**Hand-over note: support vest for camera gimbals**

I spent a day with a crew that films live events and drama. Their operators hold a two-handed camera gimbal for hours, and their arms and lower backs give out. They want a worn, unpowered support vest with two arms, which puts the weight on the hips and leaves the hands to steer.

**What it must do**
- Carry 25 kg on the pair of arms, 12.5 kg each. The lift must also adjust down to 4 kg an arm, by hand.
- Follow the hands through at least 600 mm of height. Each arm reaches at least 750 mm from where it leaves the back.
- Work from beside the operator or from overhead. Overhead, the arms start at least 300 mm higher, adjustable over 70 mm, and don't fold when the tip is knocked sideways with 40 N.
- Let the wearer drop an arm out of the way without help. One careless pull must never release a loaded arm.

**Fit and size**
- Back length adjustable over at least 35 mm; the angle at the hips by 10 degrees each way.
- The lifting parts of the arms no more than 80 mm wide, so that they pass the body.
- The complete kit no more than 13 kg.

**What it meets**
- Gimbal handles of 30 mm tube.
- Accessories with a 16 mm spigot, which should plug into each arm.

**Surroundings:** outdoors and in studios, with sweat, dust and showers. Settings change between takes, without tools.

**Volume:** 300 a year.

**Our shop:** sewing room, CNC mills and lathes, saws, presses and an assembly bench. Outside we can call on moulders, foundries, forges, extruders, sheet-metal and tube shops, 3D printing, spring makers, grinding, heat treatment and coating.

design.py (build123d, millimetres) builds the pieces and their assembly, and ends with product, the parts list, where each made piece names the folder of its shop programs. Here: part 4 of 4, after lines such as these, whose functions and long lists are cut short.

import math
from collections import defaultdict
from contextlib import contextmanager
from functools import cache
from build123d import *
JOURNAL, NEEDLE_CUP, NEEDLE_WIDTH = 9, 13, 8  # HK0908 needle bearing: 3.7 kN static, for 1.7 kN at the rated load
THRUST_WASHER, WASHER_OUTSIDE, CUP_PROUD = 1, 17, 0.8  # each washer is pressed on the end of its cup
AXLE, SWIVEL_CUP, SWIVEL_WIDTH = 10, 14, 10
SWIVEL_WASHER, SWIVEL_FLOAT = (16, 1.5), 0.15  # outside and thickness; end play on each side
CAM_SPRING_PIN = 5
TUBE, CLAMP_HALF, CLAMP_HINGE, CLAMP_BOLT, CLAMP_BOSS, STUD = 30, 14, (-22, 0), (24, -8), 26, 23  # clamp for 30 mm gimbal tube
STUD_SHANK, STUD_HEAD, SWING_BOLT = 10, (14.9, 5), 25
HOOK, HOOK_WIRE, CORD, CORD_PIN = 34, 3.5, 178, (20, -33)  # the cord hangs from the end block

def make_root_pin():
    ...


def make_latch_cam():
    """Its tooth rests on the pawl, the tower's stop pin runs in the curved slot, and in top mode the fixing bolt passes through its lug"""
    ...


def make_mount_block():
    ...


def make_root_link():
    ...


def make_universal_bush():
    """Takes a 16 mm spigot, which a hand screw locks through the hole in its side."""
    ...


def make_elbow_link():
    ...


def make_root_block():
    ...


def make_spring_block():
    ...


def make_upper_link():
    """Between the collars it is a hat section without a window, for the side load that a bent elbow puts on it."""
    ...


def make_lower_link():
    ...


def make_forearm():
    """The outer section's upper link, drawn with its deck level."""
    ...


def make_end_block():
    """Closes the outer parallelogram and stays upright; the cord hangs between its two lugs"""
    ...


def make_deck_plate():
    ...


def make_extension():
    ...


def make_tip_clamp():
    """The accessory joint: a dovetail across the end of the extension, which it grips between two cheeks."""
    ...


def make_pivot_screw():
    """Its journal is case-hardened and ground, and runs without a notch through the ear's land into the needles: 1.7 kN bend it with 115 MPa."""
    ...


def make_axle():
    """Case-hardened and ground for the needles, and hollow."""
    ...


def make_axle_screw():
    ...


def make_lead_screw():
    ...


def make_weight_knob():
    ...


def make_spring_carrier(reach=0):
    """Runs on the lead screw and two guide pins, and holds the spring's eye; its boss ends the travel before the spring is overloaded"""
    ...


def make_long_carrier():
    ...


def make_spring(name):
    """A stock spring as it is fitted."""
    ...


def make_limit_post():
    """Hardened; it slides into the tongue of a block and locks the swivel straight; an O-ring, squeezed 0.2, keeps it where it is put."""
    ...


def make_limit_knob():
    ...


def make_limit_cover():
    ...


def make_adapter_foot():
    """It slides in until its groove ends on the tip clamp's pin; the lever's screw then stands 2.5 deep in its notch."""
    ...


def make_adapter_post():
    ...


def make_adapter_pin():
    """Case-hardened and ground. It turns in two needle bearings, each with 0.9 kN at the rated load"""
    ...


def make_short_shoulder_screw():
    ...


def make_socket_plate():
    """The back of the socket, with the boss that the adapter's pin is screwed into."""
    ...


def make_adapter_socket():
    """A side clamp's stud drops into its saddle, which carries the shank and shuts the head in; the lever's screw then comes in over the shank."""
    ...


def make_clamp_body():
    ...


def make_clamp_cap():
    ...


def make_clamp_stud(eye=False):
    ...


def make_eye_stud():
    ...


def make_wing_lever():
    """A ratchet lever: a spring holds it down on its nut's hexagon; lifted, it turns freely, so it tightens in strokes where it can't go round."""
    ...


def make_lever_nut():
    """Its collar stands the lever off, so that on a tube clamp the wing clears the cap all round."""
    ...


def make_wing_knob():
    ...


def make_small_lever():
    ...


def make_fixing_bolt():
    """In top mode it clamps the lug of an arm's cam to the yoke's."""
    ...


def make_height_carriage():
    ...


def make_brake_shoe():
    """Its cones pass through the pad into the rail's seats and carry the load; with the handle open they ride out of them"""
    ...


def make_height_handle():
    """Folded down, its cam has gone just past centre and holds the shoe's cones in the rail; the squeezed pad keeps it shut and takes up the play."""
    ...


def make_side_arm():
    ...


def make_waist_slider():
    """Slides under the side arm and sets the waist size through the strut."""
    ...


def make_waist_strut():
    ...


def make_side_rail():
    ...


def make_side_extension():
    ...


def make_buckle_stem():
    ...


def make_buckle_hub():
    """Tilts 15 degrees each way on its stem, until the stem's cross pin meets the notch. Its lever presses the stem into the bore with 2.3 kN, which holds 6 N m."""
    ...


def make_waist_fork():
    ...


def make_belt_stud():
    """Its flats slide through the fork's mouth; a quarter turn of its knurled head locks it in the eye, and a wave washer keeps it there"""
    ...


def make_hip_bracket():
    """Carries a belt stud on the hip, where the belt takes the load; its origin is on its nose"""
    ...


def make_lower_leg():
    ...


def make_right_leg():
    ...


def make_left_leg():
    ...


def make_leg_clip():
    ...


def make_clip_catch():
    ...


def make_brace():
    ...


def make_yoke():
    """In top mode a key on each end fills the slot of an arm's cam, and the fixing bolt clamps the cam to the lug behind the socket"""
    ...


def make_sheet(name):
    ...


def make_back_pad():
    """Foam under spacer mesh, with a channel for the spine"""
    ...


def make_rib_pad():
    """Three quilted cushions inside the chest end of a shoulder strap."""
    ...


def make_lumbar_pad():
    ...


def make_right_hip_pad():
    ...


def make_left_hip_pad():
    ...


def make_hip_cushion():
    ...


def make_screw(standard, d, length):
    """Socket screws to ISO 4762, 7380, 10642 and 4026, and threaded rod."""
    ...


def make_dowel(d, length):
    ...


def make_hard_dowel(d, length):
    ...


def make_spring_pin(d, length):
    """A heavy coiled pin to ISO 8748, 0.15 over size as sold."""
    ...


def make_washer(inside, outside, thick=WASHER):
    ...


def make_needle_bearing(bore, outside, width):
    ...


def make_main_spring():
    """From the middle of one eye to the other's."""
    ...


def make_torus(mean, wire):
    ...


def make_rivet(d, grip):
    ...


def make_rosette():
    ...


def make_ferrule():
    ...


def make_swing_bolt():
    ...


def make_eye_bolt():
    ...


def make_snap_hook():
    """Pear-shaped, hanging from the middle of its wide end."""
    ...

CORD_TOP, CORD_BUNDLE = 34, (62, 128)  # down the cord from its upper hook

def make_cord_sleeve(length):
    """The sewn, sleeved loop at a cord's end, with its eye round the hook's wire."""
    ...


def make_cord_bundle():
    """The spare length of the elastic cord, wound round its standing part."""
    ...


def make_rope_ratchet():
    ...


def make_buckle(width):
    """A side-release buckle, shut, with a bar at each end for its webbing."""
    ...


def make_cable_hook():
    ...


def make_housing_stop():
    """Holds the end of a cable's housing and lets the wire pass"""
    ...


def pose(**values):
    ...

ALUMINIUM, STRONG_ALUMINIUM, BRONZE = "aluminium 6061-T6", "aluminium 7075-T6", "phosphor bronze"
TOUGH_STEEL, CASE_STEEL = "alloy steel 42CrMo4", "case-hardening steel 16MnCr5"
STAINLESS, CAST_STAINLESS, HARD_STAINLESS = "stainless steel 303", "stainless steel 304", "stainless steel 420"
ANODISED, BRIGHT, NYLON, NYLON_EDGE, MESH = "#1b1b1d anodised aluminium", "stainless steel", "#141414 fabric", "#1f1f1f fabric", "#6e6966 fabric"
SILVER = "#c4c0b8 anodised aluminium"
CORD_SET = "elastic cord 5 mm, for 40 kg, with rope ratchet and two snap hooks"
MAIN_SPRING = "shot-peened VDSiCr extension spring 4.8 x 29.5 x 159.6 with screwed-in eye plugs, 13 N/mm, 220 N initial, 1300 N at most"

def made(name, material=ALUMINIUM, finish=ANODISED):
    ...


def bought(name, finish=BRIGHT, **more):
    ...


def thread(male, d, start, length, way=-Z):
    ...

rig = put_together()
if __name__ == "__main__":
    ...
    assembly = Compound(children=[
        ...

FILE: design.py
        *[at * make_sheet("Back panel") for at in rig.places["Back panel"]],  # Back panel
        *[at * make_sheet("Binding") for at in rig.places["Binding"]],  # Binding
        *[at * make_sheet("Back stiffener") for at in rig.places["Back stiffener"]],  # Back stiffener
        *[at * make_sheet("Right shoulder strap") for at in rig.places["Right shoulder strap"]],  # Right shoulder strap
        *[at * make_sheet("Right shoulder pad") for at in rig.places["Right shoulder pad"]],  # Right shoulder pad
        *[at * make_rib_pad() for at in rig.places["Rib pad"]],  # Rib pad
        *[at * make_buckle(38) for at in rig.places["Buckle 38"]],  # Buckle 38
        *[at * make_sheet("Shoulder webbing") for at in rig.places["Shoulder webbing"]],  # Shoulder webbing
        *[at * make_sheet("Shoulder tab") for at in rig.places["Shoulder tab"]],  # Shoulder tab
        *[at * make_sheet("Chest strap") for at in rig.places["Chest strap"]],  # Chest strap
        *[at * make_sheet("Rib strap") for at in rig.places["Rib strap"]],  # Rib strap
        *[at * make_sheet("Left shoulder strap") for at in rig.places["Left shoulder strap"]],  # Left shoulder strap
        *[at * make_sheet("Left shoulder pad") for at in rig.places["Left shoulder pad"]],  # Left shoulder pad
        *[at * make_buckle(25) for at in rig.places["Buckle 25"]],  # Buckle 25
        *[at * make_screw("ISO7380", 5, 16) for at in rig.places["Button screw M5x16"]],  # Button screw M5x16
        *[at * make_back_pad() for at in rig.places["Back pad"]],  # Back pad
        *[at * make_height_carriage() for at in rig.places["Height carriage"]],  # Height carriage
        *[at * make_sheet("Brake pad") for at in rig.places["Brake pad"]],  # Brake pad
        *[at * make_brake_shoe() for at in rig.places["Brake shoe"]],  # Brake shoe
        *[at * make_height_handle() for at in rig.places["Height handle"]],  # Height handle
        *[at * make_hard_dowel(5, 48) for at in rig.places["Hard dowel 5x48"]],  # Hard dowel 5x48
        *[at * make_rosette() for at in rig.places["Rosette"]],  # Rosette
        *[at * make_dowel(4, 8) for at in rig.places["Dowel 4x8"]],  # Dowel 4x8
        *[at * make_screw("ROD", 6, 45) for at in rig.places["Stud M6x45"]],  # Stud M6x45
        *[at * make_side_arm() for at in rig.places["Side arm"]],  # Side arm
        *[at * make_waist_slider() for at in rig.places["Waist slider"]],  # Waist slider
        *[at * make_wing_knob() for at in rig.places["Wing knob"]],  # Wing knob
        *[at * make_side_rail() for at in rig.places["Side rail"]],  # Side rail
        *[at * make_screw("ISO7380", 6, 25) for at in rig.places["Button screw M6x25"]],  # Button screw M6x25
        *[at * make_waist_strut() for at in rig.places["Waist strut"]],  # Waist strut
        *[at * make_screw("ISO7380", 6, 16) for at in rig.places["Button screw M6x16"]],  # Button screw M6x16
        *[at * make_side_extension() for at in rig.places["Side extension"]],  # Side extension
        *[at * make_buckle_stem() for at in rig.places["Buckle stem"]],  # Buckle stem
        *[at * make_dowel(3, 20) for at in rig.places["Dowel 3x20"]],  # Dowel 3x20
        *[at * make_screw("ISO7380", 6, 30) for at in rig.places["Button screw M6x30"]],  # Button screw M6x30
        *[at * make_buckle_hub() for at in rig.places["Buckle hub"]],  # Buckle hub
        *[at * make_screw("ROD", 6, 20) for at in rig.places["Stud M6x20"]],  # Stud M6x20
        *[at * make_waist_fork() for at in rig.places["Waist fork"]],  # Waist fork
        *[at * make_screw("ISO7380", 5, 14) for at in rig.places["Button screw M5x14"]],  # Button screw M5x14
        *[at * make_wing_lever() for at in rig.places["Wing lever"]],  # Wing lever
        *[at * make_lever_nut() for at in rig.places["Lever nut"]],  # Lever nut
        *[at * make_spring("Lever spring") for at in rig.places["Lever spring"]],  # Lever spring
        *[at * make_screw("ISO7380", 5, 6) for at in rig.places["Button screw M5x6"]],  # Button screw M5x6
        *[at * make_screw("ISO4762", 4, 16) for at in rig.places["Cap screw M4x16"]],  # Cap screw M4x16
        *[at * make_belt_stud() for at in rig.places["Belt stud"]],  # Belt stud
        *[at * make_hip_bracket() for at in rig.places["Hip bracket"]],  # Hip bracket
        *[at * make_washer(8.4, 16, 0.5) for at in rig.places["Wave washer M8"]],  # Wave washer M8
        *[at * make_sheet("Hip shell") for at in rig.places["Hip shell"]],  # Hip shell
        *[at * make_sheet("Hip stiffener") for at in rig.places["Hip stiffener"]],  # Hip stiffener
        *[at * make_screw("ISO7380", 5, 10) for at in rig.places["Button screw M5x10"]],  # Button screw M5x10
        *[at * make_lumbar_pad() for at in rig.places["Lumbar pad"]],  # Lumbar pad
        *[at * make_right_hip_pad() for at in rig.places["Right hip pad"]],  # Right hip pad
        *[at * make_hip_cushion() for at in rig.places["Hip cushion"]],  # Hip cushion
        *[at * make_left_hip_pad() for at in rig.places["Left hip pad"]],  # Left hip pad
        *[at * make_sheet("Belt strap") for at in rig.places["Belt strap"]],  # Belt strap
        *[at * make_sheet("Tail binding") for at in rig.places["Tail binding"]],  # Tail binding
        *[at * make_sheet("Belt tab") for at in rig.places["Belt tab"]],  # Belt tab
        *[at * make_buckle(50) for at in rig.places["Buckle 50"]],  # Buckle 50
        *[at * make_yoke() for at in rig.places["Yoke"]],  # Yoke
        *[at * make_right_leg() for at in rig.places["Right leg"]],  # Right leg
        *[at * make_screw("ISO10642", 5, 20) for at in rig.places["Countersunk screw M5x20"]],  # Countersunk screw M5x20
        *[at * make_lower_leg() for at in rig.places["Lower leg"]],  # Lower leg
        *[at * make_screw("ISO4762", 4, 12) for at in rig.places["Cap screw M4x12"]],  # Cap screw M4x12
        *[at * make_spring("Clip spring") for at in rig.places["Clip spring"]],  # Clip spring
        *[at * make_leg_clip() for at in rig.places["Leg clip"]],  # Leg clip
        *[at * make_clip_catch() for at in rig.places["Clip catch"]],  # Clip catch
        *[at * make_dowel(4, 30) for at in rig.places["Dowel 4x30"]],  # Dowel 4x30
        *[at * make_left_leg() for at in rig.places["Left leg"]],  # Left leg
        *[at * make_brace() for at in rig.places["Brace"]],  # Brace
        *[at * make_screw("ISO10642", 3, 10) for at in rig.places["Countersunk screw M3x10"]],  # Countersunk screw M3x10
        *[at * make_ferrule() for at in rig.places["Wire ferrule"]],  # Wire ferrule
        *[at * make_cable_hook() for at in rig.places["Cable hook"]],  # Cable hook
        *[at * make_housing_stop() for at in rig.places["Housing stop"]],  # Housing stop
        *[at * make_torus(30, 3) for at in rig.places["Pull ring"]],  # Pull ring
        *[at * make_spring_block() for at in rig.places["Spring block"]],  # Spring block
        *[at * make_spring_carrier() for at in rig.places["Spring carrier"]],  # Spring carrier
        *[at * make_long_carrier() for at in rig.places["Long carrier"]],  # Long carrier
        *[at * make_main_spring() for at in rig.places["Main spring"]],  # Main spring
        *[at * make_hard_dowel(6, 12) for at in rig.places["Hard dowel 6x12"]],  # Hard dowel 6x12
        *[at * make_hard_dowel(5, 70) for at in rig.places["Hard dowel 5x70"]],  # Hard dowel 5x70
        *[at * make_washer(8.4, 16) for at in rig.places["Washer M8"]],  # Washer M8
        *[at * make_lead_screw() for at in rig.places["Lead screw"]],  # Lead screw
        *[at * make_washer(6.4, 12) for at in rig.places["Washer M6"]],  # Washer M6
        *[at * make_weight_knob() for at in rig.places["Weight knob"]],  # Weight knob
        *[at * make_hard_dowel(2, 16) for at in rig.places["Hard dowel 2x16"]],  # Hard dowel 2x16
        *[at * make_lower_link() for at in rig.places["Lower link"]],  # Lower link
        *[at * make_needle_bearing(JOURNAL, NEEDLE_CUP, NEEDLE_WIDTH) for at in rig.places["Needle bearing"]],  # Needle bearing
        *[at * make_washer(NEEDLE_CUP - 0.06, WASHER_OUTSIDE, THRUST_WASHER) for at in rig.places["Thrust washer"]],  # Thrust washer
        *[at * make_sheet("Stop pad") for at in rig.places["Stop pad"]],  # Stop pad
        *[at * make_pivot_screw() for at in rig.places["Pivot screw"]],  # Pivot screw
        *[at * make_upper_link() for at in rig.places["Upper link"]],  # Upper link
        *[at * make_hard_dowel(6, 40) for at in rig.places["Hard dowel 6x40"]],  # Hard dowel 6x40
        *[at * make_root_block() for at in rig.places["Root block"]],  # Root block
        *[at * make_elbow_link() for at in rig.places["Elbow link"]],  # Elbow link
        *[at * make_limit_post() for at in rig.places["Limit post"]],  # Limit post
        *[at * make_torus(5.2, 1) for at in rig.places["O-ring"]],  # O-ring
        *[at * make_limit_cover() for at in rig.places["Limit cover"]],  # Limit cover
        *[at * make_limit_knob() for at in rig.places["Limit knob"]],  # Limit knob
        *[at * make_washer(AXLE + 0.1, *SWIVEL_WASHER) for at in rig.places["Swivel washer"]],  # Swivel washer
        *[at * make_needle_bearing(AXLE, SWIVEL_CUP, SWIVEL_WIDTH) for at in rig.places["Swivel bearing"]],  # Swivel bearing
        *[at * make_axle() for at in rig.places["Axle"]],  # Axle
        *[at * make_axle_screw() for at in rig.places["Axle screw"]],  # Axle screw
        *[at * make_forearm() for at in rig.places["Forearm"]],  # Forearm
        *[at * make_end_block() for at in rig.places["End block"]],  # End block
        *[at * make_extension() for at in rig.places["Extension"]],  # Extension
        *[at * make_deck_plate() for at in rig.places["Deck plate"]],  # Deck plate
        *[at * make_screw("ROD", 4, 20) for at in rig.places["Stud M4x20"]],  # Stud M4x20
        *[at * make_small_lever() for at in rig.places["Small lever"]],  # Small lever
        *[at * make_tip_clamp() for at in rig.places["Tip clamp"]],  # Tip clamp
        *[at * make_adapter_foot() for at in rig.places["Adapter foot"]],  # Adapter foot
        *[at * make_adapter_post() for at in rig.places["Adapter post"]],  # Adapter post
        *[at * make_adapter_pin() for at in rig.places["Adapter pin"]],  # Adapter pin
        *[at * make_socket_plate() for at in rig.places["Socket plate"]],  # Socket plate
        *[at * make_short_shoulder_screw() for at in rig.places["Short shoulder screw"]],  # Short shoulder screw
        *[at * make_adapter_socket() for at in rig.places["Adapter socket"]],  # Adapter socket
        *[at * make_screw("ISO7380", 3, 8) for at in rig.places["Button screw M3x8"]],  # Button screw M3x8
        *[at * make_clamp_body() for at in rig.places["Clamp body"]],  # Clamp body
        *[at * make_clamp_cap() for at in rig.places["Clamp cap"]],  # Clamp cap
        *[at * make_swing_bolt() for at in rig.places["Swing bolt"]],  # Swing bolt
        *[at * make_rivet(4, 2 * CLAMP_HALF) for at in rig.places["Rivet 4x28"]],  # Rivet 4x28
        *[at * make_hard_dowel(4, 28) for at in rig.places["Hard dowel 4x28"]],  # Hard dowel 4x28
        *[at * make_clamp_stud() for at in rig.places["Clamp stud"]],  # Clamp stud
        *[at * make_eye_stud() for at in rig.places["Eye stud"]],  # Eye stud
        *[at * make_eye_bolt() for at in rig.places["Eye bolt"]],  # Eye bolt
        *[at * make_snap_hook() for at in rig.places["Snap hook"]],  # Snap hook
        *[at * make_cord_sleeve(CORD_TOP) for at in rig.places["Short sleeve"]],  # Short sleeve
        *[at * make_cord_sleeve(CORD - CORD_BUNDLE[1]) for at in rig.places["Long sleeve"]],  # Long sleeve
        *[at * make_cord_bundle() for at in rig.places["Elastic cord"]],  # Elastic cord
        *[at * make_rope_ratchet() for at in rig.places["Rope ratchet"]],  # Rope ratchet
        *[at * make_root_link() for at in rig.places["Root link"]],  # Root link
        *[at * make_universal_bush() for at in rig.places["Universal bush"]],  # Universal bush
        *[at * make_mount_block() for at in rig.places["Mount block"]],  # Mount block
        *[at * make_root_pin() for at in rig.places["Root pin"]],  # Root pin
        *[at * make_hard_dowel(5, 16) for at in rig.places["Hard dowel 5x16"]],  # Hard dowel 5x16
        *[at * make_spring_pin(CAM_SPRING_PIN, 16) for at in rig.places["Spring pin 5x16"]],  # Spring pin 5x16
        *[at * make_latch_cam() for at in rig.places["Latch cam"]],  # Latch cam
        *[at * make_screw("ISO4762", 4, 5) for at in rig.places["Cap screw M4x5"]],  # Cap screw M4x5
        *[at * make_fixing_bolt() for at in rig.places["Fixing bolt"]],  # Fixing bolt
    ])
    product = {
        "name": "Two-arm gimbal support vest",
        "yearly": 300,
        "pieces": {
            "Right tower": made("Right tower"),
            "Socket sleeve": made("Socket sleeve", STAINLESS, BRIGHT),
            "Tail bush": made("Tail bush", STAINLESS, BRIGHT),
            "Button spring": made("Button spring", "spring steel", "steel"),
            "Release button": made("Release button", STAINLESS, BRIGHT),
            "Set screw M3x12": bought("ISO4026 M3x12", "blackened steel"),
            "Lock spring": made("Lock spring", "spring steel", "steel"),
            "Pawl spring": made("Pawl spring", "spring steel", "steel"),
            "Latch cover": made("Latch cover"),
            "Safety lock": made("Safety lock", STAINLESS, BRIGHT),
            "Dowel 3x32": bought("ISO2338 3x32"),
            "Countersunk screw M3x8": bought("ISO10642 M3x8", "blackened steel"),
            "Pawl": made("Pawl", TOUGH_STEEL, "nickel"),
            "Dowel 3x14": bought("ISO2338 3x14"),
            "Wire nipple": bought("solder nipple 3.4 x 7 for 1.8 mm wire rope", "brass", material="brass C360", grams=0.5),
            "Dowel 3x18": bought("ISO2338 3x18"),
            "Long shoulder screw": made("Long shoulder screw", TOUGH_STEEL, "nickel"),
            "Dowel 5x60": bought("ISO2338 5x60"),
            "Left tower": made("Left tower"),
            "Bridge": made("Bridge"),
            "Cable adjuster": bought("bowden cable adjuster M6", "nickel", material="brass C360", grams=9, threads=[thread(True, 6, (0, 0, 0), 24)]),
            "Thin nut M6": bought("ISO4035 M6"),
            "Button screw M4x12": bought("ISO7380 M4x12", BRIGHT),
            "Back plate": made("Back plate", STRONG_ALUMINIUM),
            "Countersunk screw M5x12": bought("ISO10642 M5x12", "blackened steel"),
            "Height rail": made("Height rail", STRONG_ALUMINIUM),
            "Back shell": made("Back shell", "ABS", "black plastic"),
            "Back panel": made("Back panel", "fabric", NYLON),
            "Binding": made("Binding", "fabric", NYLON_EDGE),
            "Back stiffener": made("Back stiffener", "ABS", "black plastic"),
            "Right shoulder strap": made("Right shoulder strap", "fabric", NYLON),
            "Right shoulder pad": made("Right shoulder pad", "foam", MESH),
            "Rib pad": made("Rib pad", "foam", MESH),
            "Buckle 38": bought("side-release buckle 38 mm", "black plastic", material="acetal (POM)", grams=19),
            "Shoulder webbing": made("Shoulder webbing", "fabric", NYLON_EDGE),
            "Shoulder tab": made("Shoulder tab", "fabric", NYLON_EDGE),
            "Chest strap": made("Chest strap", "fabric", NYLON),
            "Rib strap": made("Rib strap", "fabric", NYLON),
            "Left shoulder strap": made("Left shoulder strap", "fabric", NYLON),
            "Left shoulder pad": made("Left shoulder pad", "foam", MESH),
            "Buckle 25": bought("side-release buckle 25 mm", "black plastic", material="acetal (POM)", grams=12),
            "Button screw M5x16": bought("ISO7380 M5x16", BRIGHT),
            "Back pad": made("Back pad", "foam", MESH),
            "Height carriage": made("Height carriage"),
            "Brake pad": made("Brake pad", "rubber NBR", "black rubber"),
            "Brake shoe": made("Brake shoe", STAINLESS, BRIGHT),
            "Height handle": made("Height handle", STRONG_ALUMINIUM, SILVER),
            "Hard dowel 5x48": bought("hardened dowel pin 5 x 48, m6, to ISO 8734", material=HARD_STAINLESS, grams=7.3),
            "Rosette": bought("camera rosette 32 mm, 60 teeth, with dowel holes", material="stainless steel 304", grams=24),
            "Dowel 4x8": bought("ISO2338 4x8"),
            "Stud M6x45": bought("ROD M6x45"),
            "Side arm": made("Side arm", STRONG_ALUMINIUM),
            "Waist slider": made("Waist slider"),
            "Wing knob": made("Wing knob", CAST_STAINLESS, BRIGHT),
            "Side rail": made("Side rail", STRONG_ALUMINIUM),
            "Button screw M6x25": bought("ISO7380 M6x25", BRIGHT),
            "Waist strut": made("Waist strut"),
            "Button screw M6x16": bought("ISO7380 M6x16", BRIGHT),
            "Side extension": made("Side extension", STRONG_ALUMINIUM),
            "Buckle stem": made("Buckle stem", STRONG_ALUMINIUM),
            "Dowel 3x20": bought("ISO2338 3x20"),
            "Button screw M6x30": bought("ISO7380 M6x30", BRIGHT),
            "Buckle hub": made("Buckle hub"),
            "Stud M6x20": bought("ROD M6x20"),
            "Waist fork": made("Waist fork"),
            "Button screw M5x14": bought("ISO7380 M5x14", BRIGHT),
            "Wing lever": made("Wing lever", CAST_STAINLESS, BRIGHT),
            "Lever nut": made("Lever nut", STRONG_ALUMINIUM),
            "Lever spring": made("Lever spring", "spring steel", "steel"),
            "Button screw M5x6": bought("ISO7380 M5x6", BRIGHT),
            "Cap screw M4x16": bought("ISO4762 M4x16", "blackened steel"),
            "Belt stud": made("Belt stud"),
            "Hip bracket": made("Hip bracket"),
            "Wave washer M8": bought("DIN137 M8"),
            "Hip shell": made("Hip shell", "fabric", NYLON),
            "Hip stiffener": made("Hip stiffener", "ABS", "black plastic"),
            "Button screw M5x10": bought("ISO7380 M5x10", BRIGHT),
            "Lumbar pad": made("Lumbar pad", "foam", NYLON),
            "Right hip pad": made("Right hip pad", "foam", MESH),
            "Hip cushion": made("Hip cushion", "foam", MESH),
            "Left hip pad": made("Left hip pad", "foam", MESH),
            "Belt strap": made("Belt strap", "fabric", NYLON),
            "Tail binding": made("Tail binding", "fabric", NYLON_EDGE),
            "Belt tab": made("Belt tab", "fabric", NYLON_EDGE),
            "Buckle 50": bought("side-release buckle 50 mm", "black plastic", material="acetal (POM)", grams=25),
            "Yoke": made("Yoke", STRONG_ALUMINIUM),
            "Right leg": made("Right leg", STRONG_ALUMINIUM),
            "Countersunk screw M5x20": bought("ISO10642 M5x20", "blackened steel"),
            "Lower leg": made("Lower leg", STRONG_ALUMINIUM),
            "Cap screw M4x12": bought("ISO4762 M4x12", "blackened steel"),
            "Clip spring": made("Clip spring", "spring steel", "steel"),
            "Leg clip": made("Leg clip"),
            "Clip catch": made("Clip catch", STAINLESS, BRIGHT),
            "Dowel 4x30": bought("ISO2338 4x30"),
            "Left leg": made("Left leg", STRONG_ALUMINIUM),
            "Brace": made("Brace"),
            "Countersunk screw M3x10": bought("ISO10642 M3x10", "blackened steel"),
            "Wire ferrule": bought("crimp ferrule for 1.8 mm wire rope", material="stainless steel 304", grams=4),
            "Cable hook": bought("sew-on cable keeper 6 mm", "black plastic", material="PA6", grams=1),
            "Housing stop": bought("sew-on stop for 5 mm cable housing", "black plastic", material="PA6", grams=1),
            "Pull ring": bought("pull ring 30 mm", material="stainless steel 304", grams=5),
            "Spring block": made("Spring block", STRONG_ALUMINIUM),
            "Spring carrier": made("Spring carrier", BRONZE, "bronze"),
            "Long carrier": made("Long carrier", BRONZE, "bronze"),
            "Main spring": bought(MAIN_SPRING, "blackened steel", material="spring steel", grams=371),
            "Hard dowel 6x12": bought("hardened dowel pin 6 x 12, m6, to ISO 8734", material=HARD_STAINLESS, grams=2.6),
            "Hard dowel 5x70": bought("hardened dowel pin 5 x 70, m6, to ISO 8734", material=HARD_STAINLESS, grams=10.6),
            "Washer M8": bought("ISO7089 M8"),
            "Lead screw": made("Lead screw", STAINLESS, BRIGHT),
            "Washer M6": bought("ISO7089 M6"),
            "Weight knob": made("Weight knob", finish=SILVER),
            "Hard dowel 2x16": bought("hardened dowel pin 2 x 16, m6, to ISO 8734", material=HARD_STAINLESS, grams=0.4),
            "Lower link": made("Lower link", STRONG_ALUMINIUM),
            "Needle bearing": bought("drawn cup needle bearing HK0908", material="bearing steel 100Cr6", grams=3),
            "Thrust washer": bought("thrust washer 13 x 17 x 1", "black plastic", material="PA6-GF30", grams=0.2),
            "Stop pad": made("Stop pad", "rubber NBR", "black rubber"),
            "Pivot screw": made("Pivot screw", CASE_STEEL, "nickel"),
            "Upper link": made("Upper link", STRONG_ALUMINIUM),
            "Hard dowel 6x40": bought("hardened dowel pin 6 x 40, m6, to ISO 8734", material=HARD_STAINLESS, grams=8.7),
            "Root block": made("Root block", STRONG_ALUMINIUM),
            "Elbow link": made("Elbow link"),
            "Limit post": made("Limit post", TOUGH_STEEL, "nickel"),
            "O-ring": bought("ORING 4x1", "black rubber"),
            "Limit cover": made("Limit cover"),
            "Limit knob": made("Limit knob", STAINLESS, BRIGHT),
            "Swivel washer": bought("thrust washer 10 x 16 x 1.5", "black plastic", material="PA6-GF30", grams=0.3),
            "Swivel bearing": bought("drawn cup needle bearing HK1010", material="bearing steel 100Cr6", grams=4.1),
            "Axle": made("Axle", CASE_STEEL, "nickel"),
            "Axle screw": made("Axle screw", STRONG_ALUMINIUM, SILVER),
            "Forearm": made("Forearm"),
            "End block": made("End block"),
            "Extension": made("Extension"),
            "Deck plate": made("Deck plate"),
            "Stud M4x20": bought("ROD M4x20"),
            "Small lever": made("Small lever"),
            "Tip clamp": made("Tip clamp"),
            "Adapter foot": made("Adapter foot"),
            "Adapter post": made("Adapter post"),
            "Adapter pin": made("Adapter pin", CASE_STEEL, "nickel"),
            "Socket plate": made("Socket plate"),
            "Short shoulder screw": made("Short shoulder screw", TOUGH_STEEL, "nickel"),
            "Adapter socket": made("Adapter socket"),
            "Button screw M3x8": bought("ISO7380 M3x8", BRIGHT),
            "Clamp body": made("Clamp body"),
            "Clamp cap": made("Clamp cap"),
            "Swing bolt": bought("swing bolt M6x25", material="stainless steel 304", grams=7, threads=[thread(True, 6, (0, 0, SWING_BOLT), 18)]),
            "Rivet 4x28": bought("RIVET 4x28"),
            "Hard dowel 4x28": bought("hardened dowel pin 4 x 28, m6, to ISO 8734", material=HARD_STAINLESS, grams=2.7),
            "Clamp stud": made("Clamp stud", TOUGH_STEEL, "blackened steel"),
            "Eye stud": made("Eye stud", TOUGH_STEEL, "blackened steel"),
            "Eye bolt": bought("eye bolt M5x8", material="stainless steel 304", grams=17, threads=[thread(True, 5, (0, 0, 0), 8)]),
            "Snap hook": bought(CORD_SET, "blackened steel", material="stainless steel 304", grams=7),
            "Short sleeve": bought(CORD_SET, "black rubber", material="rubber", grams=3),
            "Long sleeve": bought(CORD_SET, "black rubber", material="rubber", grams=4),
            "Elastic cord": bought(CORD_SET, "#c39a2e fabric", material="rubber", grams=22),
            "Rope ratchet": bought(CORD_SET, "black plastic", material="PA6-GF30", grams=18),
            "Root link": made("Root link", STRONG_ALUMINIUM),
            "Universal bush": made("Universal bush", STRONG_ALUMINIUM, SILVER),
            "Mount block": made("Mount block"),
            "Root pin": made("Root pin", HARD_STAINLESS, BRIGHT),
            "Hard dowel 5x16": bought("hardened dowel pin 5 x 16, m6, to ISO 8734", material=HARD_STAINLESS, grams=2.4),
            "Spring pin 5x16": bought("coiled spring pin 5 x 16, heavy duty, to ISO 8748", material=HARD_STAINLESS, grams=1.8),
            "Latch cam": made("Latch cam", TOUGH_STEEL, "nickel"),
            "Cap screw M4x5": bought("ISO4762 M4x5", BRIGHT),
            "Fixing bolt": made("Fixing bolt", TOUGH_STEEL, "blackened steel"),
        },
        "bodies": dict(rig.bodies),
        **rig.lists,
        "drives": [],  # every axis is moved by hand; springs carry the load
        "stands": False,
        "mounted": ["Back pad-1", "Back panel-1"],  # it is worn
        "beside": rig.beside,
        "show": [
            {"move": pose(root_swivel=0, inner_lift=-50, outer_lift=-50, shoulder_swivel=5, first_elbow=50, second_elbow=-55), "seconds": 1.5},
            {"move": pose(root_swivel=4, inner_lift=-95, outer_lift=-85, shoulder_swivel=0, first_elbow=50, second_elbow=-55), "seconds": 1.5},
            {"move": pose(root_swivel=-12, inner_lift=-60, outer_lift=-45, shoulder_swivel=-5, first_elbow=85, second_elbow=-70), "seconds": 1.5},
            {"move": pose(root_swivel=0, inner_lift=-15, outer_lift=-25, shoulder_swivel=5, first_elbow=50, second_elbow=-55), "seconds": 1.5},
        ],
        "spec": {"grams": 13000},
    }
